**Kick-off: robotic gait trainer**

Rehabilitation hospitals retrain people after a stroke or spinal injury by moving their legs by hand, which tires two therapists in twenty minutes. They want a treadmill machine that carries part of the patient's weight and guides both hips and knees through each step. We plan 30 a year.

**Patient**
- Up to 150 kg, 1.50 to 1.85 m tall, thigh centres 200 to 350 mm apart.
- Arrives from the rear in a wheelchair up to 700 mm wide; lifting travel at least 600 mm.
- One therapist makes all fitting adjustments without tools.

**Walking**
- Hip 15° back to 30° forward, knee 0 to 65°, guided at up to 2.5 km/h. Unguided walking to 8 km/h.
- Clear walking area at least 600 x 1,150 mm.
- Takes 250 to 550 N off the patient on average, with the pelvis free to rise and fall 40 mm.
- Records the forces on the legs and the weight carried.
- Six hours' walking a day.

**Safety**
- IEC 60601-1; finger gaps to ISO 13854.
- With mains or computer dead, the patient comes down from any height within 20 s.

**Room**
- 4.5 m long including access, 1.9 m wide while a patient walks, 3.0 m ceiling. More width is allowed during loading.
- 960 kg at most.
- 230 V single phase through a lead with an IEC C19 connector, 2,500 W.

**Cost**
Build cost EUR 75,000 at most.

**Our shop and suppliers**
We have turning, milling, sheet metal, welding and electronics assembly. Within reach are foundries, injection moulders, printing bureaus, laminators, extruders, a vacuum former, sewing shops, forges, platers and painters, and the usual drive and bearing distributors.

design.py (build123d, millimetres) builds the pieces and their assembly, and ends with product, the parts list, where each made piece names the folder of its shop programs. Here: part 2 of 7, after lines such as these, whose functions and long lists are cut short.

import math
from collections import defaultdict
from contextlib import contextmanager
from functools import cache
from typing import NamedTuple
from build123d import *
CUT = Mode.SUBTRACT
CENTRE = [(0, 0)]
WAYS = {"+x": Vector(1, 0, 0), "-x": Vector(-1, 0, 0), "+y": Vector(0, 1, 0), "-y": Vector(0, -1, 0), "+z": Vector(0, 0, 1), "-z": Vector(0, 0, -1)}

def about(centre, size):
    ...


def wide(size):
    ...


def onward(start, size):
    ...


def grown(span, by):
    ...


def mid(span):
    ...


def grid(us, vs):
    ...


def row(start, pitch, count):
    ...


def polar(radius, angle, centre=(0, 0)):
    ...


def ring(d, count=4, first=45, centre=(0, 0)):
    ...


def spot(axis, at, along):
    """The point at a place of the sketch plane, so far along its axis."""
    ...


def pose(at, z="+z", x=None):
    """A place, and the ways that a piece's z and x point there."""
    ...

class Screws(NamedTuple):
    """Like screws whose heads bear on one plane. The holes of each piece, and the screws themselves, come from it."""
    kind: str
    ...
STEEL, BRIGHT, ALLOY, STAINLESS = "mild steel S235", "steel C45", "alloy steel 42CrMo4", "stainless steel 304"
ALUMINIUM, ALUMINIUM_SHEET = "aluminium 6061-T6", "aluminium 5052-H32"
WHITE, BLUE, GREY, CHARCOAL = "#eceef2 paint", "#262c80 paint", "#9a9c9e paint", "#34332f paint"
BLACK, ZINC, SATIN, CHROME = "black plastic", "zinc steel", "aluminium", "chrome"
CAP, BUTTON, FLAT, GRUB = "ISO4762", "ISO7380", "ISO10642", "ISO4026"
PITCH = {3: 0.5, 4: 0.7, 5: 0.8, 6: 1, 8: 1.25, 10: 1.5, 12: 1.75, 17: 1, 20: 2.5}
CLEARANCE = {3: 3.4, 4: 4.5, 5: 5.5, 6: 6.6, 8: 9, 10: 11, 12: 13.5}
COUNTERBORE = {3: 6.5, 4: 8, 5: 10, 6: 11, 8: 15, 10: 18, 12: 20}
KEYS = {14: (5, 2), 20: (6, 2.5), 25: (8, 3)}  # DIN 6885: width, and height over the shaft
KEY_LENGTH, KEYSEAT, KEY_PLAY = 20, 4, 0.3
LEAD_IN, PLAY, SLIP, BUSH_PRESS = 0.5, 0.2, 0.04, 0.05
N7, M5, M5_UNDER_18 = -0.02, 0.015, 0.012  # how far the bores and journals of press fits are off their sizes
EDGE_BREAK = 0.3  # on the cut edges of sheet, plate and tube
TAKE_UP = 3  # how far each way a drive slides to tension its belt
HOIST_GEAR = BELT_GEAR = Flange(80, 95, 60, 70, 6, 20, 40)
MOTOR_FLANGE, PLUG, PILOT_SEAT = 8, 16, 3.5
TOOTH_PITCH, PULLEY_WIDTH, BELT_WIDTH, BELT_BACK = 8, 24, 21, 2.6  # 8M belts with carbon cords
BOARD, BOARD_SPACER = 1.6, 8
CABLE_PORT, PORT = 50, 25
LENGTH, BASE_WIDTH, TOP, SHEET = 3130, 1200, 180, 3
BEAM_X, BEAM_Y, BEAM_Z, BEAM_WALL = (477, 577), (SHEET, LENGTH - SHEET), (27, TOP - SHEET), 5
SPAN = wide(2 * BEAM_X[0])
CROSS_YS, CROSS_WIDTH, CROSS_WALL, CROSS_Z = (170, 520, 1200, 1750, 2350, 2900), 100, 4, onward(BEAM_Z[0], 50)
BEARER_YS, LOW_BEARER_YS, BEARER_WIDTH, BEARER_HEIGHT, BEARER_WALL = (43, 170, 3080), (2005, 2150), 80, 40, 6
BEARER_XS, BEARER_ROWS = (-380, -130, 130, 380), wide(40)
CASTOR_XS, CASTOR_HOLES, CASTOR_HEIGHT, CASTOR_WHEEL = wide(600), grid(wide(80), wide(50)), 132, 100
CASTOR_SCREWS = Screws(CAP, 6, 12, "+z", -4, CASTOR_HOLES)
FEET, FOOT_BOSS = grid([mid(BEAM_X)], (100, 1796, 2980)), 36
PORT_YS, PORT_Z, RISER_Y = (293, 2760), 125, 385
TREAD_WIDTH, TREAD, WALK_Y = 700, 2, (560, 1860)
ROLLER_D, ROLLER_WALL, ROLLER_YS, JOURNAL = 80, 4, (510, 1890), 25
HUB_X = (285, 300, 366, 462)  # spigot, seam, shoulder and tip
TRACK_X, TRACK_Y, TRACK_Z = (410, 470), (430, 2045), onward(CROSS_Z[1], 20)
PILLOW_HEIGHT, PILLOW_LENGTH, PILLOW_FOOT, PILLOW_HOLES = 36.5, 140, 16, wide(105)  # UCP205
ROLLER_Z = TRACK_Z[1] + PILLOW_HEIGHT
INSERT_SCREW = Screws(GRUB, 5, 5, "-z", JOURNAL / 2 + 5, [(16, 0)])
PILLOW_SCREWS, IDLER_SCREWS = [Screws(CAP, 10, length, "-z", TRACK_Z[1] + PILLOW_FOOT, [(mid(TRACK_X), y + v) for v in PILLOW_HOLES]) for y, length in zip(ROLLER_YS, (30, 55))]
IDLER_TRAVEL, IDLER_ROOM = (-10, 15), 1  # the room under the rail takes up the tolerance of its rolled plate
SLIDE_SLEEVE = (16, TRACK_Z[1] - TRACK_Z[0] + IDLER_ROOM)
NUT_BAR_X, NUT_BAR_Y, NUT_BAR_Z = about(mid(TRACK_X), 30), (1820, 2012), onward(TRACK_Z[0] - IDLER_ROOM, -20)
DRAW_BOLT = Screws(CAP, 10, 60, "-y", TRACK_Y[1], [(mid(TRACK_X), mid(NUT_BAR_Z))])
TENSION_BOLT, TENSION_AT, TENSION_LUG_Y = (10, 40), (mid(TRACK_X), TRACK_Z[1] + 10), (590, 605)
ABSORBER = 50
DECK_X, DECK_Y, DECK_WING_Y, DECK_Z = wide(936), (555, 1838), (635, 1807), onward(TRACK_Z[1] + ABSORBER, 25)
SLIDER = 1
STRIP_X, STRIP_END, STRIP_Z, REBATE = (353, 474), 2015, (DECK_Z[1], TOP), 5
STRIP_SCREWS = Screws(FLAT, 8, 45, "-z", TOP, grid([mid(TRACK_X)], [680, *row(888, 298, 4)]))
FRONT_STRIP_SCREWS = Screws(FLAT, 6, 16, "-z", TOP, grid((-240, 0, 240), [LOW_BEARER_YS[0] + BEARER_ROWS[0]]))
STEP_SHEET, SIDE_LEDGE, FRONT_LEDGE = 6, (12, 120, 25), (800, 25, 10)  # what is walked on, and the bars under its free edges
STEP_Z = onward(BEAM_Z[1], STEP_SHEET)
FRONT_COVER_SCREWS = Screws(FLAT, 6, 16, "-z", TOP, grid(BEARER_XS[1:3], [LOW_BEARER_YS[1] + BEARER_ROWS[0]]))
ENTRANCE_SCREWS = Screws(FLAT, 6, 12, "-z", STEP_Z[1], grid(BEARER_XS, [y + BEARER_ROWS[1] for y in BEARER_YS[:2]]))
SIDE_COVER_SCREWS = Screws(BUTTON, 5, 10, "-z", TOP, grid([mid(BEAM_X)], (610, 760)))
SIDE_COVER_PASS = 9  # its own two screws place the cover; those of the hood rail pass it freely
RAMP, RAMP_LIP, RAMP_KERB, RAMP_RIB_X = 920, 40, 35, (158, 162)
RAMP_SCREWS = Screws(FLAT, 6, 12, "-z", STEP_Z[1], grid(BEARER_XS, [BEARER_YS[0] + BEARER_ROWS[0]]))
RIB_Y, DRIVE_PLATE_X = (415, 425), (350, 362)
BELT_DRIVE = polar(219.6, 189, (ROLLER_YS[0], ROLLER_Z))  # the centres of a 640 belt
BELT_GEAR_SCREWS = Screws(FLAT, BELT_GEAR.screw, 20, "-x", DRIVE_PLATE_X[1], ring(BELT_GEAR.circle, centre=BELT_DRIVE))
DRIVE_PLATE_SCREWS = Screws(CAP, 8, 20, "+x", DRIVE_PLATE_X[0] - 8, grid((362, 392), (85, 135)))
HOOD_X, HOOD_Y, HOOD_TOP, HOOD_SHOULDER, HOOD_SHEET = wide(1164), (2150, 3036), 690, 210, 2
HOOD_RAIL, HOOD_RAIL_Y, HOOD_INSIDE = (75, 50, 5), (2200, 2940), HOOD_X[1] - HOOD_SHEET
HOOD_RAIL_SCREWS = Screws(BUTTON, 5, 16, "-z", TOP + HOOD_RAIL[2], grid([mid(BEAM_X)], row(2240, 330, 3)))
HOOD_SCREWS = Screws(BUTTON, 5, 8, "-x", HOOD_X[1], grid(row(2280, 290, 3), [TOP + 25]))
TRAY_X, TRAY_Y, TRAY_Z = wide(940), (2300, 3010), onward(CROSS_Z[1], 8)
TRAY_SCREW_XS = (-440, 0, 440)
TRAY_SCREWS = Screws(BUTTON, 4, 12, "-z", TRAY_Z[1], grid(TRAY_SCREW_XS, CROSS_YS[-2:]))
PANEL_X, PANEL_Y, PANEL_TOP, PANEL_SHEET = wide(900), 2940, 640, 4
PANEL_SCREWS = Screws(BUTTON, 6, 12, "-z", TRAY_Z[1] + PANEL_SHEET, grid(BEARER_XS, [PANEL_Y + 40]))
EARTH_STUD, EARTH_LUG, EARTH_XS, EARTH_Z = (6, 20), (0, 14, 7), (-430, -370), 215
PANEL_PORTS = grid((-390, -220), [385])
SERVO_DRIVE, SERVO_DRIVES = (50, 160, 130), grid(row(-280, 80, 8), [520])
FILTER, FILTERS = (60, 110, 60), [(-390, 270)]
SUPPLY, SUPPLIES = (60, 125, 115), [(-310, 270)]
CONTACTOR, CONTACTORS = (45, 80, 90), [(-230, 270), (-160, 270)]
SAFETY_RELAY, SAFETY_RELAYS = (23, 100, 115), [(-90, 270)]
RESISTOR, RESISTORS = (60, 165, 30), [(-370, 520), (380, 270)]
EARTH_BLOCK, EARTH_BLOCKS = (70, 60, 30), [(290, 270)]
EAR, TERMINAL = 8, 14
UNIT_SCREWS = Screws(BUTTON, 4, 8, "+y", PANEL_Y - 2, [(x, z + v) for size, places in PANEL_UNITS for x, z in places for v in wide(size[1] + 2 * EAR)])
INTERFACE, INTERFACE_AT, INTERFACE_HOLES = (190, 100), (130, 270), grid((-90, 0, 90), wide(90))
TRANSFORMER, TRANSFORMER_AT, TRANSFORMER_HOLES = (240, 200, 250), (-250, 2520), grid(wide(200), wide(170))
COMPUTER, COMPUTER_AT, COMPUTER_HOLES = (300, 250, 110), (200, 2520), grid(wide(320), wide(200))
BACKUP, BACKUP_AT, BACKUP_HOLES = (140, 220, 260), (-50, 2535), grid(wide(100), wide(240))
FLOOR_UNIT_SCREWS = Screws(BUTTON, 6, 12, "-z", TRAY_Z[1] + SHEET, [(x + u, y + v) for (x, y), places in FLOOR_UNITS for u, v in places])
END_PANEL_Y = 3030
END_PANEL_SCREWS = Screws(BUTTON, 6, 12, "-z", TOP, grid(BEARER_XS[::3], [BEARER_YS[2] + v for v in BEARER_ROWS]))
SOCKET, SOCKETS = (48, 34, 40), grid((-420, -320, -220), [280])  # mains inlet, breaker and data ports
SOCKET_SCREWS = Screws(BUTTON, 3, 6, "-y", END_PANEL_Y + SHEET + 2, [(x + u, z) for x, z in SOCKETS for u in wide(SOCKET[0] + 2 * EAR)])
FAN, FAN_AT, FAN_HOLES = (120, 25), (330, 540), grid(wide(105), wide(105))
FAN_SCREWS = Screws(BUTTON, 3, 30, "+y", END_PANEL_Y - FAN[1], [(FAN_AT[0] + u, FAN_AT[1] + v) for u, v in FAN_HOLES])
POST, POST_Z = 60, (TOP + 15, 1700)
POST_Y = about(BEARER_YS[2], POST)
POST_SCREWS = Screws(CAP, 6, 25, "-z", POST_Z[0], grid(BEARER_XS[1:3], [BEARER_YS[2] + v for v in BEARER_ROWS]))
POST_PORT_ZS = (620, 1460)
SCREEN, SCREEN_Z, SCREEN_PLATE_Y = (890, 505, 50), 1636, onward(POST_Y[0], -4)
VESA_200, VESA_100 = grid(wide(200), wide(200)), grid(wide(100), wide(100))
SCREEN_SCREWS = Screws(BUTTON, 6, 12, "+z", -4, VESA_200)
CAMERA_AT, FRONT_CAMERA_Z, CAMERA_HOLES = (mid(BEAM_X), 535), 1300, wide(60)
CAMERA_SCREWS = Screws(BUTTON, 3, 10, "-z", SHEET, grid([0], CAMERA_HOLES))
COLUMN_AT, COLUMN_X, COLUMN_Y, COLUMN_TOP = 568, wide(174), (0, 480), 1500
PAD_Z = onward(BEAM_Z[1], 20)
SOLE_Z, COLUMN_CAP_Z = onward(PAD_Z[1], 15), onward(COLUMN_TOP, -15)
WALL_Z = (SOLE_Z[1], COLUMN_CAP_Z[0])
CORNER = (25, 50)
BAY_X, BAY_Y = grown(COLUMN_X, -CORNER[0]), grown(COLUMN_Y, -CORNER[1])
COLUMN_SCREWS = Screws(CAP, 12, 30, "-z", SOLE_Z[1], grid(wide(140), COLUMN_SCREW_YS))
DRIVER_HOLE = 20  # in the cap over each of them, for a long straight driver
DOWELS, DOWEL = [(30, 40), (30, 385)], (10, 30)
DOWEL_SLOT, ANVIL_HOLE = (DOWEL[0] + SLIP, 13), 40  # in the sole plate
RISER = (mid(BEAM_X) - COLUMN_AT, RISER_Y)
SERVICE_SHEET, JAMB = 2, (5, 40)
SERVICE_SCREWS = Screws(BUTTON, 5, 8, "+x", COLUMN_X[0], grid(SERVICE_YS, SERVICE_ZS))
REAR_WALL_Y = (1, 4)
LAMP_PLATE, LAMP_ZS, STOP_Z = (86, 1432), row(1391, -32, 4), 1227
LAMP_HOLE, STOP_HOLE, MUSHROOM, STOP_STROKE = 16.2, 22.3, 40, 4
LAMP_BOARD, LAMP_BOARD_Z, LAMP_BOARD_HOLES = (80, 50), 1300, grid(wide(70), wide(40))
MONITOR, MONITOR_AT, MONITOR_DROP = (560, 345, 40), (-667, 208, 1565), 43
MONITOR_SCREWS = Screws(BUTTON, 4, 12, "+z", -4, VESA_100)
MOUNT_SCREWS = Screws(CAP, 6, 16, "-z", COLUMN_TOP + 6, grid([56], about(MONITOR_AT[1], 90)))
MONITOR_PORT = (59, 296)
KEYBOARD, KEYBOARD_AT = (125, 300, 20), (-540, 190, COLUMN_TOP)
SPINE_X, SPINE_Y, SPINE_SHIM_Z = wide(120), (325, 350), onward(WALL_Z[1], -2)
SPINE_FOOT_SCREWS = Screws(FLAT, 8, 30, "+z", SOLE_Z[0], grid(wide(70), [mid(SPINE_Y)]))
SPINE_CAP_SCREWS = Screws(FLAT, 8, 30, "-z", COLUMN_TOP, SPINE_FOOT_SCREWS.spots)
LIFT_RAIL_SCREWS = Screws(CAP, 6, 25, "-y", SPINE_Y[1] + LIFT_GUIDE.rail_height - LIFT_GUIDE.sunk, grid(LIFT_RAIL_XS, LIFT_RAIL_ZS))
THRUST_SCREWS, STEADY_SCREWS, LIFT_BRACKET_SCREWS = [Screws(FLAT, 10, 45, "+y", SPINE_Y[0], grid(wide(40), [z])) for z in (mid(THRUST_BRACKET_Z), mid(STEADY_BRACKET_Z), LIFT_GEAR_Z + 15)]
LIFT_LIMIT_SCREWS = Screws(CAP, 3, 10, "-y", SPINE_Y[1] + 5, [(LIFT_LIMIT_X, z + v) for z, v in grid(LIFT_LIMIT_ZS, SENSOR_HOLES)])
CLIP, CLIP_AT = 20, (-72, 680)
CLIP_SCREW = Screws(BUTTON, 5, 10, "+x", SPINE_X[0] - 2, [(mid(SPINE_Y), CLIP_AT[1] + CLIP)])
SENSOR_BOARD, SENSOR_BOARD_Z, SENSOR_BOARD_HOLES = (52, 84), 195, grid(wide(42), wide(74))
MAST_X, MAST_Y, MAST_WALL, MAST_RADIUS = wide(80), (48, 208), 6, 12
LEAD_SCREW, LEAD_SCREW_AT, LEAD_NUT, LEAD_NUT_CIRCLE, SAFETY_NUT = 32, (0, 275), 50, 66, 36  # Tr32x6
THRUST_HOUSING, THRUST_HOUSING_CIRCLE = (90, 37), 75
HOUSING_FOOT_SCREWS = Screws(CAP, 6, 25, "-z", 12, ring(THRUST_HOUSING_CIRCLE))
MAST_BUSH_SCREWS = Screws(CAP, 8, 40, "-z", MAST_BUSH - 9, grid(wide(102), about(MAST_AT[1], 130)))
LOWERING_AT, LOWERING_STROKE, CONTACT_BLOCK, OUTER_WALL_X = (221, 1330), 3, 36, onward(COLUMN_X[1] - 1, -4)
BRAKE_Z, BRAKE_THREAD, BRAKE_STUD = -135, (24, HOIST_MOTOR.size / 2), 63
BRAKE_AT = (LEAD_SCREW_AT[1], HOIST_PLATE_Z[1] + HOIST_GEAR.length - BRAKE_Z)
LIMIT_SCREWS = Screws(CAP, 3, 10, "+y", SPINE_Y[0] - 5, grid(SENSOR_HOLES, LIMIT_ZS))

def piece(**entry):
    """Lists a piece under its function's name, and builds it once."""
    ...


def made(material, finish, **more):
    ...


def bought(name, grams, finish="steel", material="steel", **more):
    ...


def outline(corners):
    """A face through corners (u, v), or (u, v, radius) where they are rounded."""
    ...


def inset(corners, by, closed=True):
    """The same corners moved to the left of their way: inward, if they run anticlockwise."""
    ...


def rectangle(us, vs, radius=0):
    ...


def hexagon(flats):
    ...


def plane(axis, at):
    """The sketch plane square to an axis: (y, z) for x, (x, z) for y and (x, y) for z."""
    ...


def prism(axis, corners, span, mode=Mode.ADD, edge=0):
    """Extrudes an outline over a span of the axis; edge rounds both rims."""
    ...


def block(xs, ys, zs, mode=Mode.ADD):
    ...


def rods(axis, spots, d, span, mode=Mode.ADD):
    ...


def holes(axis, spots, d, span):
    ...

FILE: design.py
def turned(profile, axis="z", spots=CENTRE, mode=Mode.ADD):
    """Revolves a profile of (diameter, place along the axis) about each spot."""
    with BuildPart() as solid:
        with BuildSketch(Plane.XZ):
            add(outline([(d / 2, *rest) for d, *rest in profile]))
        revolve(axis=Axis.Z)
    with Locations(*[pose(spot(axis, at, 0), "+" + axis) for at in spots]):
        add(solid.part, mode=mode)


def shaft(start, steps, axis="z", bore=0, lead=LEAD_IN):
    """A stepped round piece with chamfered ends: steps are (diameter, where it ends)."""
    profile, at = [], start
    for d, end in steps:
        profile += [(d, at), (d, end)]
        at = end
    first, last = steps[0][0], steps[-1][0]
    turned([(bore, start), (first - 2 * lead, start), (first, start + lead), *profile[1:-1], (last, at - lead), (last - 2 * lead, at), (bore, at)], axis)


def seat(axis, spots, d, mouth, floor):
    """A bore with a lead-in at its mouth."""
    lead = math.copysign(LEAD_IN, floor - mouth)
    turned([(0, mouth), (d + 2 * LEAD_IN, mouth), (d, mouth + lead), (d, floor), (0, floor)], axis, spots, CUT)


def tube(axis, us, vs, wall, radius, span):
    """A length of rectangular tube."""
    prism(axis, rectangle(us, vs, radius), span)
    prism(axis, rectangle(grown(us, -wall), grown(vs, -wall), max(radius - wall, 0)), span, CUT)


def arc_wall(axis, centre, radii, angles, span):
    """Part of a ring."""
    arcs = [[polar(r, a, centre) for a in (angles[0], mid(angles), angles[1])] for r in radii]
    with BuildSketch(plane(axis, span[0])) as band:
        with BuildLine():
            for arc in arcs:
                ThreePointArc(*arc)
            for end in (0, 2):
                Line(arcs[0][end], arcs[1][end])
        make_face()
    extrude(band.sketch, span[1] - span[0], dir=WAYS["+" + axis])


def folded(axis, path, thickness, span):
    """Bent sheet: the path is one of its faces, and the sheet lies to its left."""
    prism(axis, path + inset(path, thickness, closed=False)[::-1], span)


def dress_edges(sheet, thickness):
    """Breaks the cut edges on both faces of a sheet, or of a tube's wall."""
    normals = defaultdict(list)
    for face in sheet.faces():
        for edge in face.edges():
            if abs(edge.length - thickness) > 0.001:
                normals[edge].append(face.normal_at(edge @ 0.5))
    chamfer([edge for edge, (first, second) in normals.items() if first.get_angle(second) > 45], EDGE_BREAK)


def lofted(axis, sections, mode=Mode.ADD, ruled=True):
    """A solid through sections (place along the axis, corners)."""
    loft([plane(axis, at) * outline(corners) for at, corners in sections], ruled=ruled, mode=mode)


def clearance(*patterns, sunk=0):
    """Clearance holes for screws, countersunk where they are; sunk: a counterbore that far back from the head."""
    for s in patterns:
        d, head = CLEARANCE[s.d], head_size(s.kind, s.d)[0]
        if s.kind == FLAT:
            top = [(0, -sunk), (head + 0.2, -sunk)] * bool(sunk) or [(0, 0)]
            top += [(head + 0.2, 0), (d, (head + 0.2 - d) / 2)]
        else:
            top = [(0, -sunk), (COUNTERBORE[s.d], -sunk), (COUNTERBORE[s.d], 0), (d, 0)] if sunk else [(0, 0), (d, 0)]
        turned([(d, s.depth(z)) for d, z in top + [(d, s.length), (0, s.length)]], s.axis, s.spots, CUT)


def slots(*patterns, angle=0, width=None):
    """Clearance holes that are drawn out along an angle, so that a belt can be tensioned."""
    for s in patterns:
        with BuildSketch(plane(s.axis, s.heads)) as sketch:
            with Locations(*s.spots):
                SlotCenterToCenter(2 * TAKE_UP, width or CLEARANCE[s.d], angle)
        extrude(sketch.sketch, s.length, dir=WAYS[s.way], mode=CUT)


def tapped(*patterns, through=0):
    """Tapped holes for screws: blind with the tap drill's run-out, or on through so far past the tip."""
    for s in patterns:
        core, end = s.d - PITCH[s.d], s.length + 2 * PITCH[s.d]
        foot = [(s.d, end), (core, end), (core, end + 2 * PITCH[s.d]), (0, end + 2 * PITCH[s.d] + 0.3 * core)]
        foot = [(s.d, s.length + through), (0, s.length + through)] if through else foot
        turned([(d, s.depth(z)) for d, z in [(0, 0), (s.d, 0), *foot]], s.axis, s.spots, CUT)


def thread(male, d, start, end, pitch=None):
    """A bought piece's thread, between two points or two heights on its z axis."""
    start, end = [[0, 0, p] if isinstance(p, (int, float)) else list(p) for p in (start, end)]
    return {"male": male, "d": d, "pitch": pitch or PITCH[d], "from": start, "to": end}


def threads(s, face):
    """The tapped holes of a bought piece for those screws, from its face on."""
    return [thread(False, s.d, spot(s.axis, at, face), spot(s.axis, at, s.depth(s.length + 2 * PITCH[s.d]))) for at in s.spots]


def other_hand(part):
    with BuildPart() as p:
        add(part)
        mirror(about=Plane.YZ, mode=Mode.REPLACE)
    return p.part


# ---------------------------------------------------------------- Base

@made(STEEL, WHITE)
def make_side_beam():
    top = onward(BEAM_Z[1], -BEAM_WALL)
    with BuildPart() as p:
        tube("y", BEAM_X, BEAM_Z, BEAM_WALL, 10, BEAM_Y)
        holes("x", grid(PORT_YS, [PORT_Z]), CABLE_PORT, BEAM_X)
        dress_edges(p, BEAM_WALL)
        holes("z", FEET, FOOT_BOSS, onward(BEAM_Z[0], BEAM_WALL))
        holes("z", FEET[1:], 25, top)
        holes("z", [(mid(BEAM_X), RISER_Y)], CABLE_PORT, top)
        holes("z", [CAMERA_AT], 9, top)
        holes("z", [(CAMERA_AT[0], CAMERA_AT[1] + v) for v in CAMERA_HOLES], CAMERA_SCREWS.d, top)
        tapped(SIDE_COVER_SCREWS, HOOD_RAIL_SCREWS)
    return p.part


@made(STEEL, WHITE)
def make_beam_cap():
    with BuildPart() as p:
        prism("y", rectangle(BEAM_X, BEAM_Z, 10), (0, SHEET))
    return p.part


@made(STEEL, WHITE)
def make_cross_member():
    with BuildPart() as p:
        tube("x", wide(CROSS_WIDTH), CROSS_Z, CROSS_WALL, 2 * CROSS_WALL, SPAN)
        dress_edges(p, CROSS_WALL)
        tapped(TRAY_SCREWS._replace(spots=grid(TRAY_SCREW_XS, [0])))
    return p.part


@made(STEEL, WHITE)
def make_bearer():
    """All five are drilled alike, for a cover above and for castors below; z = 0 is the top."""
    with BuildPart() as p:
        tube("x", wide(BEARER_WIDTH), (-BEARER_HEIGHT, 0), BEARER_WALL, 2 * BEARER_WALL, SPAN)
        holes("z", grid(BEARER_XS, BEARER_ROWS), ENTRANCE_SCREWS.d, (-BEARER_WALL, 0))
        holes("z", [(x, BEARER_ROWS[0]) for x, _ in FRONT_STRIP_SCREWS.spots], FRONT_STRIP_SCREWS.d, (-BEARER_WALL, 0))
        holes("z", [(x + u, v) for x in CASTOR_XS for u, v in CASTOR_HOLES], CASTOR_SCREWS.d, onward(-BEARER_HEIGHT, BEARER_WALL))
    return p.part


@made(STEEL, WHITE)
def make_rib():
    with BuildPart() as p:
        prism("y", rectangle(SPAN, BEAM_Z), RIB_Y)
        for window in ((-430, -70), (-30, 320)):
            prism("y", rectangle(window, grown(BEAM_Z, -35), 20), RIB_Y, CUT)
        prism("y", rectangle(onward(HUB_X[2], PULLEY_WIDTH + 4), (70, 164), 5), RIB_Y, CUT)
        dress_edges(p, RIB_Y[1] - RIB_Y[0])
    return p.part


@made(STEEL, WHITE)
def make_track_rail():
    slot = SLIDE_SLEEVE[0] + 0.5
    with BuildPart() as p:
        block(TRACK_X, TRACK_Y, TRACK_Z)
        for x, y in IDLER_SCREWS.spots:
            prism("z", rectangle(about(x, slot), grown([y + end for end in IDLER_TRAVEL], slot / 2), slot / 2), TRACK_Z, CUT)
        dress_edges(p, TRACK_Z[1] - TRACK_Z[0])
        holes("z", PILLOW_SCREWS.spots, PILLOW_SCREWS.d, TRACK_Z)
        holes("z", STRIP_SCREWS.spots, STRIP_SCREWS.d, TRACK_Z)
    return p.part


@made(STEEL, WHITE)
def make_tension_lug():
    with BuildPart() as p:
        block(grown(TRACK_X, -10), TENSION_LUG_Y, onward(TRACK_Z[1], 25))
        holes("y", [TENSION_AT], TENSION_BOLT[0], TENSION_LUG_Y)
    return p.part


def hexagon_bolt(d, length):
    with BuildPart() as p:
        rods("z", CENTRE, d, (-length, 0))
        prism("z", hexagon(16), (0, 6.4))
    return p.part


@piece(bought="ISO4017 M10x40")
def make_tension_bolt():
    """Squares the driven roller, and backs its bearing against the belt's pull."""
    return hexagon_bolt(*TENSION_BOLT)


@piece(bought="ISO4017 M10x60")
def make_draw_bolt():
    return hexagon_bolt(DRAW_BOLT.d, DRAW_BOLT.length)


@made(STEEL, WHITE)
def make_draw_lug():
    with BuildPart() as p:
        block(grown(TRACK_X, -10), onward(TRACK_Y[1], -15), onward(TRACK_Z[0], -25))
        clearance(DRAW_BOLT)
    return p.part


@made(STEEL, ZINC)
def make_nut_bar():
    """Slides under the track rail with a bearing of the front roller."""
    with BuildPart() as p:
        block(NUT_BAR_X, NUT_BAR_Y, NUT_BAR_Z)
        tapped(IDLER_SCREWS, through=4)
        tapped(DRAW_BOLT._replace(heads=DRAW_BOLT.heads - IDLER_TRAVEL[1]))
    return p.part


@made(STEEL, ZINC)
def make_slide_sleeve():
    """A little longer than the rail is thick, so that the bearing slides with its screws tight."""
    return thick_washer(*SLIDE_SLEEVE, CLEARANCE[IDLER_SCREWS.d])


@piece(bought="ISO4032 M10")
def make_tension_nut():
    with BuildPart() as p:
        prism("z", hexagon(16), (0, 8.4))
        holes("z", CENTRE, TENSION_BOLT[0], (0, 8.4))
    return p.part


@made(STEEL, WHITE)
def make_foot_boss():
    with BuildPart() as p:
        shaft(-3, [(46, 0), (FOOT_BOSS - PLAY, 24)], bore=20)
    return p.part


@made(STEEL, WHITE)
def make_side_ledge():
    width, length, height = SIDE_LEDGE
    with BuildPart() as p:
        block(onward(BEAM_X[0], -width), onward(RIB_Y[1], length), onward(STEP_Z[0], -height))
    return p.part


@made(STEEL, WHITE)
def make_front_ledge():
    width, length, height = FRONT_LEDGE
    with BuildPart() as p:
        block(wide(width), onward(LOW_BEARER_YS[0] - BEARER_WIDTH / 2, -length), onward(STRIP_Z[0], -height))
    return p.part


@made(STEEL, WHITE)
def make_drive_lug():
    with BuildPart() as p:
        prism("x", [(345, 65, 8), (RIB_Y[0], 65), (RIB_Y[0], 155), (345, 155, 8)], (DRIVE_PLATE_SCREWS.heads, DRIVE_PLATE_X[0]))
        slots(DRIVE_PLATE_SCREWS)
    return p.part


@made(STEEL, WHITE)
def make_column_pad():
    with BuildPart() as p:
        prism("z", rectangle(COLUMN_X, COLUMN_Y, 3), PAD_Z)
        dress_edges(p, PAD_Z[1] - PAD_Z[0])
        holes("z", [RISER], CABLE_PORT, PAD_Z)
        holes("z", COLUMN_SCREWS.spots, COLUMN_SCREWS.d, PAD_Z)
        for mouth in PAD_Z:
            seat("z", DOWELS, DOWEL[0] + N7, mouth, mid(PAD_Z))
    return p.part


@made(STEEL, WHITE)
def make_gusset():
    out, foot = COLUMN_AT + COLUMN_X[1] - 6, BEAM_Z[0] + 14
    with BuildPart() as p:
        prism("y", [(BEAM_X[1], foot), (BEAM_X[1] + 14, foot, 5), (out, BEAM_Z[1] - 20, 5), (out, BEAM_Z[1]), (BEAM_X[1], BEAM_Z[1])], (0, 10))
    return p.part


@bought("levelling foot M20x80 with 80 mm pad", 520, ZINC, threads=[thread(True, 20, 14, 80)])
def make_levelling_foot():
    """Screwed right in, it lets the base down on its castors."""
    with BuildPart() as p:
        turned([(0, 0), (80, 0), (80, 4), (30, 7), (20, 7), (20, 80), (0, 80)])
        prism("z", hexagon(24), (7, 14))
        prism("z", hexagon(13), (80, 92))
    return p.part


CASTOR = "fixed castor 100 mm, polyurethane, 350 kg"


@bought(CASTOR, 650, ZINC)
def make_castor_fork():
    axle = CASTOR_WHEEL / 2 - CASTOR_HEIGHT
    with BuildPart() as p:
        prism("x", [(-35, -4), (-14, axle - 14, 10), (14, axle - 14, 10), (35, -4)], wide(50))
        block(wide(42), wide(80), (-CASTOR_HEIGHT, -4), CUT)
        prism("z", rectangle(wide(100), wide(70), 8), (-4, 0))
        rods("x", [(0, axle)], 12, wide(56))
        clearance(CASTOR_SCREWS)
    return p.part


@bought(CASTOR, 600, "dark grey plastic", "PA6")
def make_castor_wheel():
    with BuildPart() as p:
        turned([(12.1, -20), (CASTOR_WHEEL, -20, 6), (CASTOR_WHEEL, 20, 6), (12.1, 20)], "x")
    return p.part


# ---------------------------------------------------------------- Treadmill

@made(STEEL, ZINC)
def make_roller_tube():
    with BuildPart() as p:
        turned(rectangle((ROLLER_D - 2 * ROLLER_WALL, ROLLER_D), wide(2 * HUB_X[1])), "x")
    return p.part


def roller_hub():
    """The end of a roller: its taper is the crown that keeps the belt on track."""
    spigot, (start, seam, shoulder, tip) = ROLLER_D - 2 * ROLLER_WALL - PLAY, HUB_X
    turned([(0, start), (spigot - 2, start), (spigot, start + 1), (spigot, seam), (ROLLER_D, seam), (ROLLER_D - 1, shoulder),
            (JOURNAL, shoulder), (JOURNAL, tip - 1), (JOURNAL - 2, tip), (0, tip)], "x")


def keyseat(x):
    """For a parallel key on top of a journal that lies along x."""
    width = KEYS[JOURNAL][0]
    prism("z", rectangle(about(x, KEY_LENGTH), wide(width), width / 2), onward(JOURNAL / 2, -KEYSEAT), CUT)


@made(STEEL, ZINC)
def make_roller_hub():
    with BuildPart() as p:
        roller_hub()
    return p.part


@made(STEEL, ZINC)
def make_drive_hub():
    with BuildPart() as p:
        roller_hub()
        keyseat(HUB_X[2] + PULLEY_WIDTH / 2 + 2)
    return p.part


PILLOW = "pillow block bearing UCP205"


@bought(PILLOW, 690, "#27506e paint", "cast iron")
def make_pillow_block():
    with BuildPart() as p:
        prism("z", rectangle(wide(38), wide(PILLOW_LENGTH), 8), onward(-PILLOW_HEIGHT, PILLOW_FOOT))
        prism("x", rectangle(wide(70), (-PILLOW_HEIGHT, 35))[:2] + [(35, 35, 35), (-35, 35, 35)], wide(26))
        holes("x", CENTRE, 34.2, wide(40))
        slots(PILLOW_SCREWS._replace(heads=PILLOW_FOOT - PILLOW_HEIGHT, spots=grid([0], PILLOW_HOLES)), angle=90, width=13)
    return p.part


@bought(PILLOW, 110, threads=[thread(False, INSERT_SCREW.d, *[spot("z", *INSERT_SCREW.spots, z) for z in (17, JOURNAL / 2)])])
def make_pillow_insert():
    with BuildPart() as p:
        shaft(-14, [(34, 20)], "x", JOURNAL)
        holes("z", INSERT_SCREW.spots, INSERT_SCREW.d, (0, 17))
    return p.part


@bought("rubber absorber 50x50, M8 stud and M8 socket", 170, "black rubber", "rubber", threads=[thread(True, 8, 0, -16), thread(False, 8, ABSORBER, ABSORBER - 16)])
def make_absorber():
    with BuildPart() as p:
        turned([(0, -16), (8, -16), (8, 0), (ABSORBER, 0), (ABSORBER, 4), (ABSORBER - 8, ABSORBER / 2, 50), (ABSORBER, ABSORBER - 4), (ABSORBER, ABSORBER), (0, ABSORBER)])
        holes("z", CENTRE, 8, onward(ABSORBER, -16))
    return p.part


@made("plywood", "#2a2622 paint")
def make_deck():
    """Its corners are cut away over the rollers' bearings."""
    (rear, front), (start, end), neck = DECK_Y, DECK_WING_Y, TRACK_X[0] - 10
    side = [(neck, rear), (neck, start), (DECK_X[1], start), (DECK_X[1], end), (neck, end), (neck, front)]
    with BuildPart() as p:
        prism("z", [(x, y, 8) for x, y in side] + [(-x, y, 8) for x, y in side[::-1]], DECK_Z)
        holes("z", [(side * x, y) for side in (1, -1) for x, y in STRIP_SCREWS.spots], CLEARANCE[STRIP_SCREWS.d], DECK_Z)
    return p.part


@made("phenolic laminate", "#2a2622 plastic")
def make_slider_sheet():
    """The waxed wear face on which the belt slides."""
    with BuildPart() as p:
        prism("z", rectangle(wide(2 * STRIP_X[0] - 2), DECK_Y, 4), onward(DECK_Z[1], SLIDER))
    return p.part


def band_round(wheels, thickness, span):
    """An endless belt on two wheels (y, z, radius)."""
    (y0, z0, r0), (y1, z1, r1) = wheels
    way, spread = math.degrees(math.atan2(z1 - z0, y1 - y0)), math.degrees(math.acos((r0 - r1) / math.hypot(y1 - y0, z1 - z0)))
    for more, mode in ((thickness, Mode.ADD), (0, CUT)):
        first = [polar(r0 + more, way + a, (y0, z0)) for a in (spread, 180, -spread)]
        second = [polar(r1 + more, way + a, (y1, z1)) for a in (-spread, 0, spread)]
        with BuildSketch(plane("x", span[0])) as loop:
            with BuildLine():
                ThreePointArc(*first)
                Line(first[2], second[0])
                ThreePointArc(*second)
                Line(second[2], first[0])
            make_face()
        extrude(loop.sketch, span[1] - span[0], dir=WAYS["+x"], mode=mode)


@bought("treadmill belt 700x3010, two-ply PVC on polyester", 5200, "#29292b rubber", "rubber")
def make_walking_belt():
    with BuildPart() as p:
        band_round([(y, ROLLER_Z, ROLLER_D / 2) for y in ROLLER_YS], TREAD, wide(TREAD_WIDTH))
    return p.part


@made(STEEL, ZINC)
def make_drive_plate():
    with BuildPart() as p:
        prism("x", rectangle((BELT_DRIVE[0] - 52, RIB_Y[0] - 7), (48, 152), 12), DRIVE_PLATE_X)
        holes("x", [BELT_DRIVE], BELT_GEAR.shaft + 12, DRIVE_PLATE_X)
        seat("x", [BELT_DRIVE], BELT_GEAR.pilot, *onward(DRIVE_PLATE_X[0], PILOT_SEAT))
        clearance(BELT_GEAR_SCREWS)
        tapped(DRIVE_PLATE_SCREWS)
    return p.part


@made(ALUMINIUM, GREY)
def make_right_side_strip():
    with BuildPart() as p:
        prism("z", [(STRIP_X[0], WALK_Y[0] + 1), (STRIP_X[1], WALK_Y[0] + 1), (STRIP_X[1], STRIP_END - 1, 1), (STRIP_X[0], WALK_Y[1] - 1)], STRIP_Z)
        clearance(STRIP_SCREWS)
    return p.part


@made(ALUMINIUM, GREY)
def make_left_side_strip():
    return other_hand(make_right_side_strip())


@made(ALUMINIUM, GREY)
def make_front_strip():
    with BuildPart() as p:
        prism("z", [(-STRIP_X[0], WALK_Y[1]), (STRIP_X[0], WALK_Y[1]), (STRIP_X[1], STRIP_END, 1), (-STRIP_X[1], STRIP_END, 1)], STRIP_Z)
        block(SPAN, (WALK_Y[1], ROLLER_YS[1] + IDLER_TRAVEL[1] + 20), onward(STRIP_Z[0], REBATE), CUT)  # the belt runs on under it
        clearance(FRONT_STRIP_SCREWS)
    return p.part


@made(ALUMINIUM, WHITE)
def make_front_cover():
    with BuildPart() as p:
        prism("z", rectangle(wide(2 * STRIP_X[1]), (STRIP_END, HOOD_Y[0] - 1), 1), STRIP_Z)
        clearance(FRONT_COVER_SCREWS)
    return p.part


@made(STEEL, GREY)
def make_entrance_plate():
    with BuildPart() as p:
        prism("z", rectangle(wide(2 * STRIP_X[1]), (RAMP_LIP + 1, WALK_Y[0]), 4), STEP_Z)
        dress_edges(p, STEP_SHEET)
        clearance(ENTRANCE_SCREWS)
    return p.part


@made(STEEL, WHITE)
def make_right_side_cover():
    skirt = BASE_WIDTH / 2 - SHEET
    with BuildPart() as p:
        folded("y", [(STRIP_X[1] + 1, BEAM_Z[1]), (skirt, BEAM_Z[1], 4), (skirt, BEAM_Z[0])], SHEET, (COLUMN_Y[1] + 1, LENGTH))
        dress_edges(p, SHEET)
        holes("z", FEET[1:], 28, (BEAM_Z[1], TOP))
        holes("z", [CAMERA_AT], 9, (BEAM_Z[1], TOP))
        holes("z", [(CAMERA_AT[0], CAMERA_AT[1] + v) for v in CAMERA_HOLES], CLEARANCE[CAMERA_SCREWS.d], (BEAM_Z[1], TOP))
        holes("z", HOOD_RAIL_SCREWS.spots, SIDE_COVER_PASS, (BEAM_Z[1], TOP))
        clearance(SIDE_COVER_SCREWS)
    return p.part


@made(STEEL, WHITE)
def make_left_side_cover():
    return other_hand(make_right_side_cover())


@made(ALUMINIUM_SHEET, GREY)
def make_ramp():
    with BuildPart() as p:
        folded("x", [(-RAMP, 0), (0, BEAM_Z[1], 12), (RAMP_LIP, BEAM_Z[1])], STEP_SHEET, wide(2 * STRIP_X[1]))
        dress_edges(p, STEP_SHEET)
        clearance(RAMP_SCREWS)
    return p.part


@made(ALUMINIUM_SHEET, GREY)
def make_ramp_rib():
    slope = BEAM_Z[1] / RAMP
    with BuildPart() as p:
        prism("x", [(50 - RAMP, 0), (-10, 0), (-10, (RAMP - 10) * slope), (50 - RAMP, 50 * slope)], RAMP_RIB_X)
    return p.part


@made(ALUMINIUM_SHEET, GREY)
def make_ramp_kerb():
    with BuildPart() as p:
        prism("x", [(-RAMP, 0), (-4, 0), (-4, TOP + RAMP_KERB, 20), (-RAMP, RAMP_KERB, 20)], onward(STRIP_X[1], 4))
    return p.part


# ---------------------------------------------------------------- Hood and electrics

@made(STEEL, WHITE)
def make_hood():
    front, top = HOOD_Y[0] + HOOD_SHEET, HOOD_TOP - HOOD_SHEET
    with BuildPart() as p:
        folded("x", [(front, TOP), (front, top, HOOD_SHOULDER), (HOOD_Y[1], top)], HOOD_SHEET, HOOD_X)
        dress_edges(p, HOOD_SHEET)
    return p.part


@made(STEEL, WHITE)
def make_hood_side():
    front, top = HOOD_Y[0] + HOOD_SHEET, HOOD_TOP - HOOD_SHEET
    with BuildPart() as p:
        prism("x", [(front, TOP), (HOOD_Y[1], TOP), (HOOD_Y[1], top), (front, top, HOOD_SHOULDER)], (HOOD_INSIDE, HOOD_X[1]))
        dress_edges(p, HOOD_SHEET)
        clearance(HOOD_SCREWS)
    return p.part


@made(STEEL, ZINC)
def make_hood_rail():
    with BuildPart() as p:
        folded("y", [(HOOD_INSIDE - HOOD_RAIL[0], TOP), (HOOD_INSIDE, TOP), (HOOD_INSIDE, TOP + HOOD_RAIL[1])], HOOD_RAIL[2], HOOD_RAIL_Y)
        clearance(HOOD_RAIL_SCREWS)
        tapped(HOOD_SCREWS)
    return p.part


@made(STEEL, WHITE)
def make_end_panel():
    wall = onward(END_PANEL_Y, SHEET)
    with BuildPart() as p:
        folded("x", [(END_PANEL_Y, TOP + 30), (END_PANEL_Y, BEAM_Z[1], 4 + SHEET), (LENGTH, BEAM_Z[1])], SHEET, wide(2 * STRIP_X[1]))
        prism("y", rectangle(wide(2 * HOOD_INSIDE - 2), (TOP + 10, HOOD_TOP - HOOD_SHEET - 1), 2), wall)
        for x, z in grid(wide(2 * FAN_AT[0]), row(FAN_AT[1] - 42, 12, 8)):
            prism("y", rectangle(about(x, 90), about(z, 6), 3), wall, CUT)
        for x, z in SOCKETS:
            prism("y", rectangle(about(x, SOCKET[0] + 1), about(z, SOCKET[1] + 1), 1), wall, CUT)
        dress_edges(p, SHEET)
        holes("y", [(0, POST_PORT_ZS[0])], PORT, wall)
        clearance(END_PANEL_SCREWS, POST_SCREWS)
        tapped(SOCKET_SCREWS, FAN_SCREWS)
    return p.part


@made(ALUMINIUM, SATIN)
def make_tray():
    with BuildPart() as p:
        prism("z", rectangle(TRAY_X, TRAY_Y, 6), TRAY_Z)
        dress_edges(p, TRAY_Z[1] - TRAY_Z[0])
        clearance(TRAY_SCREWS)
        tapped(PANEL_SCREWS, FLOOR_UNIT_SCREWS)
    return p.part


@made(STEEL, ZINC)
def make_drive_panel():
    wall = onward(PANEL_Y, PANEL_SHEET)
    with BuildPart() as p:
        folded("x", [(PANEL_Y, PANEL_TOP), (PANEL_Y, TRAY_Z[1], 5 + PANEL_SHEET), (TRAY_Y[1], TRAY_Z[1])], PANEL_SHEET, PANEL_X)
        holes("y", PANEL_PORTS, PORT, wall)
        clearance(PANEL_SCREWS)
        tapped(UNIT_SCREWS)
        holes("y", [(INTERFACE_AT[0] + u, INTERFACE_AT[1] + v) for u, v in INTERFACE_HOLES], 3, wall)
    return p.part


@bought("weld-on earth stud M6 with toothed lock washers, ring lug and nuts", 16, ZINC)
def make_earth_stud():
    with BuildPart() as p:
        shaft(0, [(12, 1), EARTH_STUD], lead=0.3)
        for z in (1, 7):
            prism("z", hexagon(10), onward(z, 5))
        prism("z", rectangle(wide(12), (-6, 18), 6), (6, 7))
    return p.part


def cable_bush(hole, wall):
    with BuildPart() as p:
        turned([(hole - 5, -wall - 2), (hole - 1, -wall - 2), (hole + 0.6, -wall), (hole + 0.6, 0), (hole + 8, 0), (hole + 8, 3, 2), (hole - 5, 3, 1)])
    return p.part


@bought("push-in cable grommet for a 25 mm hole", 3, "black rubber", "rubber EPDM")
def make_panel_grommet():
    return cable_bush(PORT, SHEET)


@bought("push-in cable grommet for a 25 mm hole, 16 long", 5, "black rubber", "rubber EPDM")
def make_long_grommet():
    return cable_bush(PORT, 14)


@bought("blind grommet for a 25 mm hole", 3, "#eceef2 rubber", "rubber EPDM")
def make_blind_grommet():
    with BuildPart() as p:
        add(cable_bush(PORT, SHEET))
        rods("z", CENTRE, PORT, (0, 2))
    return p.part


@bought("flush blanking plug for a 20 mm hole", 2, "#eceef2 rubber", "rubber EPDM")
def make_cap_plug():
    with BuildPart() as p:
        shaft(-8, [(DRIVER_HOLE + 0.4, 0)])
        holes("z", CENTRE, DRIVER_HOLE - 5, (-8, -2))
    return p.part


@bought("push-in cable grommet for a 50 mm hole", 7, "black rubber", "rubber EPDM")
def make_beam_grommet():
    return cable_bush(CABLE_PORT, BEAM_WALL)


def panel_unit(size):
    """A case with a fixing ear and a terminal block at each end, and cooling slots."""
    width, height, depth = size
    with BuildPart() as p:
        prism("z", rectangle(wide(width), wide(height + 4 * EAR), 3), (0, 2))
        prism("z", rectangle(wide(width), wide(height), 2), (2, depth))
        for v in wide(height - TERMINAL):
            block(wide(width - 6), about(v, TERMINAL), onward(depth, TERMINAL))
        for v in row(-height / 4, height / 8, 5):
            block(wide(width - 10), about(v, 3), (depth - 1, depth), CUT)
        holes("z", grid([0], wide(height + 2 * EAR)), CLEARANCE[4], (0, 2))
    return p.part


@bought("servo drive 230 V, 10 A rated, 28 A peak, EtherCAT, safe torque off, brake output", 1300, "dark grey plastic", "PC-ABS V0")
def make_servo_drive():
    return panel_unit(SERVO_DRIVE)


@bought("medical mains filter 250 V 25 A", 600)
def make_mains_filter():
    return panel_unit(FILTER)


@bought("medical power supply 230 V to 24 V 10 A", 1000, SATIN, "aluminium")
def make_power_supply():
    return panel_unit(SUPPLY)


@bought("contactor 25 A with mirror contact, 24 V coil", 480, "light grey plastic", "PA6 V0")
def make_contactor():
    return panel_unit(CONTACTOR)


@bought("two-channel safety relay 24 V with delayed contacts", 220, "#e8c81e plastic", "PA6 V0")
def make_safety_relay():
    return panel_unit(SAFETY_RELAY)

@bought("braking resistor 47 ohm in aluminium case, with thermal cut-out", 500, SATIN, "aluminium")
def make_braking_resistor():
    return panel_unit(RESISTOR)


@bought("earth terminal block, 8 ways, with a foot that bonds to its panel", 140, "#9cc030 plastic", "PA6 V0")
def make_earth_block():
    return panel_unit(EARTH_BLOCK)


@bought("medical isolation transformer 230 V to 230 V, 2500 VA, with thermal fuse", 31000, "dark grey paint")
def make_transformer():
    width, depth, height = TRANSFORMER
    with BuildPart() as p:
        prism("z", rectangle(wide(width), wide(depth), 6), (0, SHEET))
        block(wide(width), wide(100), (SHEET, height - 30))
        prism("z", rectangle(wide(160), wide(depth - 10), 40), (50, height - 75))
        block(wide(140), wide(40), (height - 30, height))
        holes("z", TRANSFORMER_HOLES, CLEARANCE[6], (0, SHEET))
    return p.part


@bought("industrial computer 24 V with EtherCAT motion card, two RS-485 ports, analogue and 24 V digital I/O", 5500, "black paint", "aluminium")
def make_computer():
    width, depth, height = COMPUTER
    with BuildPart() as p:
        prism("z", rectangle(wide(width + 40), wide(depth), 6), (0, SHEET))
        block(wide(width), wide(depth), (SHEET, height))
        for x in row(-132, 24, 12):
            block(about(x, 14), wide(depth), (height - 14, height), CUT)
        holes("z", COMPUTER_HOLES, CLEARANCE[6], (0, SHEET))
    return p.part


@bought("medical uninterruptible power supply 230 V 1000 VA, sealed lead battery", 11000, "dark grey paint")
def make_backup_supply():
    width, depth, height = BACKUP
    with BuildPart() as p:
        prism("z", rectangle(wide(width), wide(depth + 40), 6), (0, SHEET))
        block(wide(width), wide(depth), (SHEET, height))
        for z in row(40, 16, 6):
            block(wide(width - 40), onward(-depth / 2, 1), about(z, 5), CUT)
        holes("z", BACKUP_HOLES, CLEARANCE[6], (0, SHEET))
    return p.part


def socket_case():
    prism("z", rectangle(wide(SOCKET[0] + 4 * EAR), wide(SOCKET[1] + 8), 5), (0, 2))
    block(wide(SOCKET[0]), wide(SOCKET[1]), (-SOCKET[2], 0))
    holes("z", grid(wide(SOCKET[0] + 2 * EAR), [0]), CLEARANCE[SOCKET_SCREWS.d], (0, 2))


@bought("mains inlet IEC 60320 C20", 40, BLACK, "PA6 V0")
def make_mains_inlet():
    with BuildPart() as p:
        socket_case()
        prism("z", rectangle(wide(30), wide(22), 3), (-20, 2), CUT)
        for x, y in ((-6.5, -4), (6.5, -4), (0, 4)):
            block(about(x, 5), about(y, 2), (-20, -4))
    return p.part


@bought("two-pole circuit breaker and mains switch 250 V 16 A", 70, BLACK, "PA6 V0")
def make_breaker():
    with BuildPart() as p:
        socket_case()
        prism("x", [(-12, 2), (12, 2), (12, 9), (0, 5), (-12, 5)], wide(24))
    return p.part


@bought("panel feed-through with two USB ports and one RJ45 port", 50, BLACK, "ABS")
def make_data_ports():
    with BuildPart() as p:
        socket_case()
        block((4, 19), wide(13), (-12, 2), CUT)
        for y in wide(10):
            block((-19, -6), about(y, 6), (-10, 2), CUT)
    return p.part


@bought("fan 120x25, 24 V 3 W", 160, BLACK, "PBT-GF30")
def make_fan():
    size, depth = FAN
    with BuildPart() as p:
        prism("z", rectangle(wide(size), wide(size), 6), (0, depth))
        turned(rectangle((44, size - 5), (0, depth)), mode=CUT)
        with Locations((0, 0, depth / 2)), PolarLocations(39, 6):
            Box(40, 2, depth - 6)
        holes("z", FAN_HOLES, 4.3, (0, depth))
    return p.part


def bare_board(size, mounting):
    with BuildPart() as p:
        prism("z", rectangle(wide(size[0]), wide(size[1])), (0, BOARD))
        holes("z", mounting, 3.2, (0, BOARD))
    return p.part


@made("FR4", "green")
def make_interface_board():
    return bare_board(INTERFACE, INTERFACE_HOLES)


@made("FR4", "green")
def make_lamp_board():
    return bare_board(LAMP_BOARD, LAMP_BOARD_HOLES)


@made("FR4", "green")
def make_sensor_board():
    return bare_board(SENSOR_BOARD, SENSOR_BOARD_HOLES)


# ---------------------------------------------------------------- Screens and cameras

@made(STEEL, WHITE)
def make_screen_post():
    wall = onward(POST_Y[0], SHEET)
    with BuildPart() as p:
        tube("z", wide(POST), POST_Y, SHEET, 6, POST_Z)
        holes("y", grid([0], POST_PORT_ZS), PORT, wall)
        holes("y", [(0, FRONT_CAMERA_Z)], 9, wall)
        holes("y", [(0, FRONT_CAMERA_Z + v) for v in CAMERA_HOLES], CAMERA_SCREWS.d, wall)
    return p.part


@made(STEEL, WHITE)
def make_post_cap():
    with BuildPart() as p:
        prism("z", rectangle(wide(POST), POST_Y, 6), onward(POST_Z[1], SHEET))
    return p.part


@made(STEEL, WHITE)
def make_post_foot():
    with BuildPart() as p:
        prism("z", rectangle(wide(300), grown(POST_Y, 10), 10), (TOP, POST_Z[0]))
        clearance(POST_SCREWS)
    return p.part


@made(STEEL, WHITE)
def make_screen_plate():
    with BuildPart() as p:
        prism("y", rectangle(wide(240), about(SCREEN_Z, 240), 15), SCREEN_PLATE_Y)
        holes("y", [(u, SCREEN_Z + v) for u, v in VESA_200], CLEARANCE[6], SCREEN_PLATE_Y)  # VESA 200
    return p.part


def display(size, drop, screws):
    """A flat screen with a domed back; z = 0 is its VESA face."""
    width, height, depth = size
    rim = rectangle(wide(width), about(-drop, height), 8)
    lofted("z", [(0, rectangle(wide(width * 0.5), about(-drop / 2, height * 0.6), 20)), (depth - 18, rim), (depth, rim)])
    prism("z", inset(rim, 8), (depth - 1, depth), CUT)
    tapped(screws)


def glass(size, drop):
    with BuildPart() as p:
        prism("z", inset(rectangle(wide(size[0]), about(-drop, size[1]), 8), 8), onward(size[2], -1))
    return p.part


TELEVISION, TOUCH_SCREEN = "40-inch display 24 V, VESA 200", "22-inch touch monitor 24 V, VESA 100"


@bought(TELEVISION, 6500, BLACK, "ABS V0", threads=threads(SCREEN_SCREWS, 0))
def make_patient_screen():
    with BuildPart() as p:
        display(SCREEN, 0, SCREEN_SCREWS)
    return p.part


@bought(TELEVISION, 1000, "#1d2a30 plastic", "acrylic")
def make_patient_screen_face():
    return glass(SCREEN, 0)


@bought(TOUCH_SCREEN, 4200, "#202124 plastic", "ABS V0", threads=threads(MONITOR_SCREWS, 0))
def make_monitor():
    with BuildPart() as p:
        display(MONITOR, MONITOR_DROP, MONITOR_SCREWS)
        block(wide(380), about(MONITOR[1] / 2 - MONITOR_DROP - 9, 5), (0, MONITOR[2] - 16), CUT)  # vent
    return p.part


@bought(TOUCH_SCREEN, 500, "#1d2a30 plastic", "acrylic")
def make_monitor_face():
    return glass(MONITOR, MONITOR_DROP)


@bought("tilting monitor mount, VESA 100", 700, "#3a3b3d paint", "aluminium")
def make_monitor_mount():
    face, y, z = -MONITOR_AT[0] - COLUMN_AT, *MONITOR_AT[1:]
    with BuildPart() as p:
        prism("x", rectangle(about(y, 120), about(z, 120), 8), onward(face, -4))
        prism("x", rectangle(about(y, 76), about(z, 76), 8), onward(face, -12))
        prism("y", [(40, COLUMN_TOP), (72, COLUMN_TOP), (72, z - 36, 6), (face - 8, z - 36), (face - 8, z - 4), (40, z - 4, 28)], about(y, 44))
        prism("z", rectangle((40, 72), about(y, 116), 8), onward(COLUMN_TOP, 6))
        holes("x", [(y + u, z + v) for u, v in VESA_100], CLEARANCE[4], onward(face, -4))
        clearance(MOUNT_SCREWS)
    return p.part


@bought("wireless keyboard", 420, BLACK, "ABS")
def make_keyboard():
    width, length, height = KEYBOARD
    with BuildPart() as p:
        prism("z", rectangle(wide(width), wide(length), 12), (0, height - 3), edge=5)
        with Locations((0, 0, height - 2)), GridLocations(19, 19, 5, 14):
            Box(16, 16, 4)
    return p.part


@bought("USB dome camera 5 V", 110, BLACK, "ABS")
def make_camera():
    with BuildPart() as p:
        prism("z", rectangle(wide(46), wide(74), 14), (0, SHEET))
        turned([(0, SHEET), (44, SHEET), (44, 44, 21), (0, 44)])
        with Locations(Pos(0, 0, 23) * Rot(-55, 0, 0)):
            Cylinder(9, 25, align=(Align.CENTER, Align.CENTER, Align.MIN))
        clearance(CAMERA_SCREWS)
    return p.part


# ---------------------------------------------------------------- Columns

@made(STEEL, WHITE)
def make_right_sole_plate():
    """The rear dowel places the column; the front one, in a slot, only squares it."""
    slot = rectangle(*map(about, DOWELS[1], DOWEL_SLOT), DOWEL_SLOT[0] / 2)
    with BuildPart() as p:
        prism("z", rectangle(COLUMN_X, COLUMN_Y, 3), SOLE_Z)
        holes("z", [RISER], CABLE_PORT, SOLE_Z)
        seat("z", DOWELS[:1], DOWEL[0], *SOLE_Z)
        prism("z", slot, SOLE_Z, CUT)
        chamfer(p.edges(Select.LAST).group_by(Axis.Z)[0], LEAD_IN)
        holes("z", [LEAD_SCREW_AT], ANVIL_HOLE, SOLE_Z)  # a post backs the lead screw through it while the upper bearing is pressed on
        holes("z", ring(THRUST_HOUSING_CIRCLE, centre=LEAD_SCREW_AT), HOUSING_FOOT_SCREWS.d, SOLE_Z)
        clearance(COLUMN_SCREWS, SPINE_FOOT_SCREWS)
    return p.part


@made(STEEL, WHITE)
def make_left_sole_plate():
    return other_hand(make_right_sole_plate())


@made(STEEL, WHITE)
def make_corner_post():
    with BuildPart() as p:
        tube("z", wide(CORNER[0]), wide(CORNER[1]), SHEET, 3, WALL_Z)
    return p.part


@made(STEEL, WHITE)
def make_outer_wall():
    with BuildPart() as p:
        block(OUTER_WALL_X, BAY_Y, WALL_Z)
        dress_edges(p, OUTER_WALL_X[1] - OUTER_WALL_X[0])
    return p.part


@made(STEEL, WHITE)
def make_rescue_wall():
    with BuildPart() as p:
        block(OUTER_WALL_X, BAY_Y, WALL_Z)
        dress_edges(p, OUTER_WALL_X[1] - OUTER_WALL_X[0])
        holes("x", [LOWERING_AT], STOP_HOLE, OUTER_WALL_X)  # IEC 60947-5-1
        holes("x", [BRAKE_AT], CLEARANCE[10], OUTER_WALL_X)
    return p.part


@made(STEEL, WHITE)
def make_rear_wall():
    with BuildPart() as p:
        block(BAY_X, REAR_WALL_Y, WALL_Z)
        dress_edges(p, SHEET)
    return p.part


def lamp_holes(span):
    holes("y", grid([0], LAMP_ZS), LAMP_HOLE, span)
    holes("y", [(0, STOP_Z)], STOP_HOLE, span)  # IEC 60947-5-1


@made(STEEL, WHITE)
def make_lamp_wall():
    with BuildPart() as p:
        block(BAY_X, REAR_WALL_Y, WALL_Z)
        dress_edges(p, SHEET)
        lamp_holes(REAR_WALL_Y)
    return p.part


@made(STEEL, WHITE)
def make_jamb():
    with BuildPart() as p:
        block(onward(COLUMN_X[0] + SERVICE_SHEET, JAMB[0]), onward(BAY_Y[0], JAMB[1]), WALL_Z)
        tapped(SERVICE_SCREWS)
    return p.part


@made(STEEL, WHITE)
def make_service_panel():
    with BuildPart() as p:
        prism("x", rectangle(grown(BAY_Y, -1), grown(WALL_Z, -1), 2), onward(COLUMN_X[0], SERVICE_SHEET))
        dress_edges(p, SERVICE_SHEET)
        clearance(SERVICE_SCREWS)
    return p.part


def mast_way(play, span):
    prism("z", rectangle(grown(MAST_X, play), grown(MAST_Y, play), MAST_RADIUS + play), span, CUT)


@made(STEEL, WHITE)
def make_right_column_cap():
    with BuildPart() as p:
        prism("z", rectangle(COLUMN_X, COLUMN_Y, 3), COLUMN_CAP_Z)
        mast_way(2, COLUMN_CAP_Z)
        holes("z", [LEAD_SCREW_AT], PORT, COLUMN_CAP_Z)  # if the hoist's drive itself fails, a speed brace turns the motor from here
        holes("z", COLUMN_SCREWS.spots, DRIVER_HOLE, COLUMN_CAP_Z)
        holes("z", MAST_BUSH_SCREWS.spots, MAST_BUSH_SCREWS.d, COLUMN_CAP_Z)
        clearance(SPINE_CAP_SCREWS)
    return p.part


@made(STEEL, WHITE)
def make_left_column_cap():
    with BuildPart() as p:
        prism("z", rectangle(COLUMN_X, COLUMN_Y, 3), COLUMN_CAP_Z)
        holes("z", [MONITOR_PORT], PORT, COLUMN_CAP_Z)
        holes("z", COLUMN_SCREWS.spots, DRIVER_HOLE, COLUMN_CAP_Z)
        tapped(MOUNT_SCREWS, through=5)
        clearance(SPINE_CAP_SCREWS)
        mirror(about=Plane.YZ, mode=Mode.REPLACE)
    return p.part


@made(ALUMINIUM_SHEET, CHARCOAL)
def make_lamp_plate():
    half, top = LAMP_PLATE[0] / 2, LAMP_PLATE[1]
    with BuildPart() as p:
        prism("y", [(-half, STOP_Z - half, half), (half, STOP_Z - half, half), (half, top, 4), (-half, top, 4)], (0, REAR_WALL_Y[0]))
        dress_edges(p, REAR_WALL_Y[0])
        lamp_holes((0, REAR_WALL_Y[0]))
    return p.part


def lamp_lens():
    with BuildPart() as p:
        turned([(0, -30), (12, -30), (12, -4), (12.08, -3), (12.08, 4), (18, 4), (18, 9, 4), (0, 9)])
    return p.part


@bought("lamp holder M16x1 with black bezel", 6, BLACK, "PA6", threads=[thread(True, 16, 0, -16, 1)])
def make_lamp_holder():
    with BuildPart() as p:
        turned([(12, -16), (16, -16), (16, 0), (26, 0), (24, 4), (12, 4)])
    return p.part


@bought("lock nut M16x1", 2, BLACK, "PA6", threads=[thread(False, 16, 0, 5, 1)])
def make_lamp_nut():
    with BuildPart() as p:
        prism("z", hexagon(21), (0, 5))
        holes("z", CENTRE, 16, (0, 5))
    return p.part


@bought("LED indicator insert 24 V 20 mA, green", 6, "#35e070 plastic", "PC")
def make_green_lamp():
    return lamp_lens()


@bought("LED indicator insert 24 V 20 mA, amber", 6, "#c79a12 plastic", "PC")
def make_amber_lamp():
    return lamp_lens()


@bought("LED indicator insert 24 V 20 mA, red", 6, "#8e1410 plastic", "PC")
def make_red_lamp():
    return lamp_lens()


STOP_BUTTON = "emergency stop switch 22 mm, twist to release, with yellow disc"


@bought(STOP_BUTTON, 40, "#d9c81c plastic", "PA6", threads=[thread(True, 22, 0, -18, 1)])
def make_stop_switch():
    with BuildPart() as p:
        turned([(0, -18), (22, -18), (22, 0), (76, 0), (76, 1), (34, 1), (32, 14), (14.2, 14), (14.2, 2), (0, 2)])
    return p.part


@bought(STOP_BUTTON, 12, "#c81e1e plastic", "PA6")
def make_stop_mushroom():
    with BuildPart() as p:
        turned([(0, 2 + STOP_STROKE), (14, 2 + STOP_STROKE), (14, 14 + STOP_STROKE), (MUSHROOM, 14 + STOP_STROKE), (MUSHROOM, 30, 5), (0, 32)])
    return p.part


@bought("contact block 2 NC on M22x1 collar, 24 V 3 A", 30, BLACK, "PA6", threads=[thread(False, 22, 0, 16, 1)])
def make_stop_contacts():
    with BuildPart() as p:
        prism("z", rectangle(wide(32), wide(42), 3), (0, 45))
        holes("z", CENTRE, 22, (0, 16))
    return p.part


LOWERING_BUTTON = "push button switch 22 mm, spring return, with guard ring"


@bought(LOWERING_BUTTON, 20, BLACK, "PA6", threads=[thread(True, 22, 0, -16, 1)])
def make_lowering_switch():
    with BuildPart() as p:
        turned([(0, -16), (22, -16), (22, 0), (30, 0), (29, 13), (23.2, 13), (23.2, 2), (0, 2)])
    return p.part


@bought(LOWERING_BUTTON, 4, "#c81e1e plastic", "PA6")
def make_lowering_button():
    with BuildPart() as p:
        shaft(2 + LOWERING_STROKE, [(23, 12)])
    return p.part


@bought("contact block 4 NO on M22x1 collar, 24 V 3 A", 30, BLACK, "PA6", threads=[thread(False, 22, 0, 14, 1)])
def make_lowering_contacts():
    with BuildPart() as p:
        prism("z", rectangle(wide(32), wide(42), 3), (0, CONTACT_BLOCK))
        holes("z", CENTRE, 22, (0, 14))
    return p.part


@bought("three-lobed knob 40, M8x63 stud", 45, "#c81e1e plastic", threads=[thread(True, 8, 0, -BRAKE_STUD)])
def make_brake_knob():
    """Two turns in, it holds the hoist's brake open; the lead screw still locks itself."""
    with BuildPart() as p:
        lobed_knob(42, 23)
        shaft(-BRAKE_STUD, [(8, 1)])
    return p.part


# ---------------------------------------------------------------- Leg lift

@made(STEEL, ZINC)
def make_spine():
    with BuildPart() as p:
        block(SPINE_X, SPINE_Y, (WALL_Z[0], SPINE_SHIM_Z[0]))
        tapped(LIFT_LIMIT_SCREWS, LIFT_LIMIT_SCREWS._replace(spots=[(-x, z) for x, z in LIFT_LIMIT_SCREWS.spots]))
        tapped(LIFT_RAIL_SCREWS, SPINE_FOOT_SCREWS, SPINE_CAP_SCREWS, LIMIT_SCREWS)
        tapped(Screws(CAP, 3, 5, "+y", SPINE_Y[0], [(u, LAMP_BOARD_Z + v) for u, v in LAMP_BOARD_HOLES]))
        tapped(CLIP_SCREW, CLIP_SCREW._replace(way="-x", heads=-CLIP_SCREW.heads))
        clearance(THRUST_SCREWS, STEADY_SCREWS, LIFT_BRACKET_SCREWS)
    return p.part


@made(STAINLESS, "stainless steel")
def make_spine_shim():
    """The spine goes into the welded column with room to spare; this is cut from the gauge that fills it."""
    with BuildPart() as p:
        prism("z", rectangle(SPINE_X, SPINE_Y, 2), SPINE_SHIM_Z)
        clearance(SPINE_CAP_SCREWS)
    return p.part


@bought("rubber-lined P-clip 20", 10, ZINC)
def make_cable_clip():
    z, band = CLIP_AT[1], about(mid(SPINE_Y), 15)
    with BuildPart() as p:
        rods("y", [CLIP_AT], CLIP + 3, band)
        block((CLIP_SCREW.heads, SPINE_X[0]), band, (z, z + CLIP + 7))
        holes("y", [CLIP_AT], CLIP, band)
        clearance(CLIP_SCREW)
    return p.part
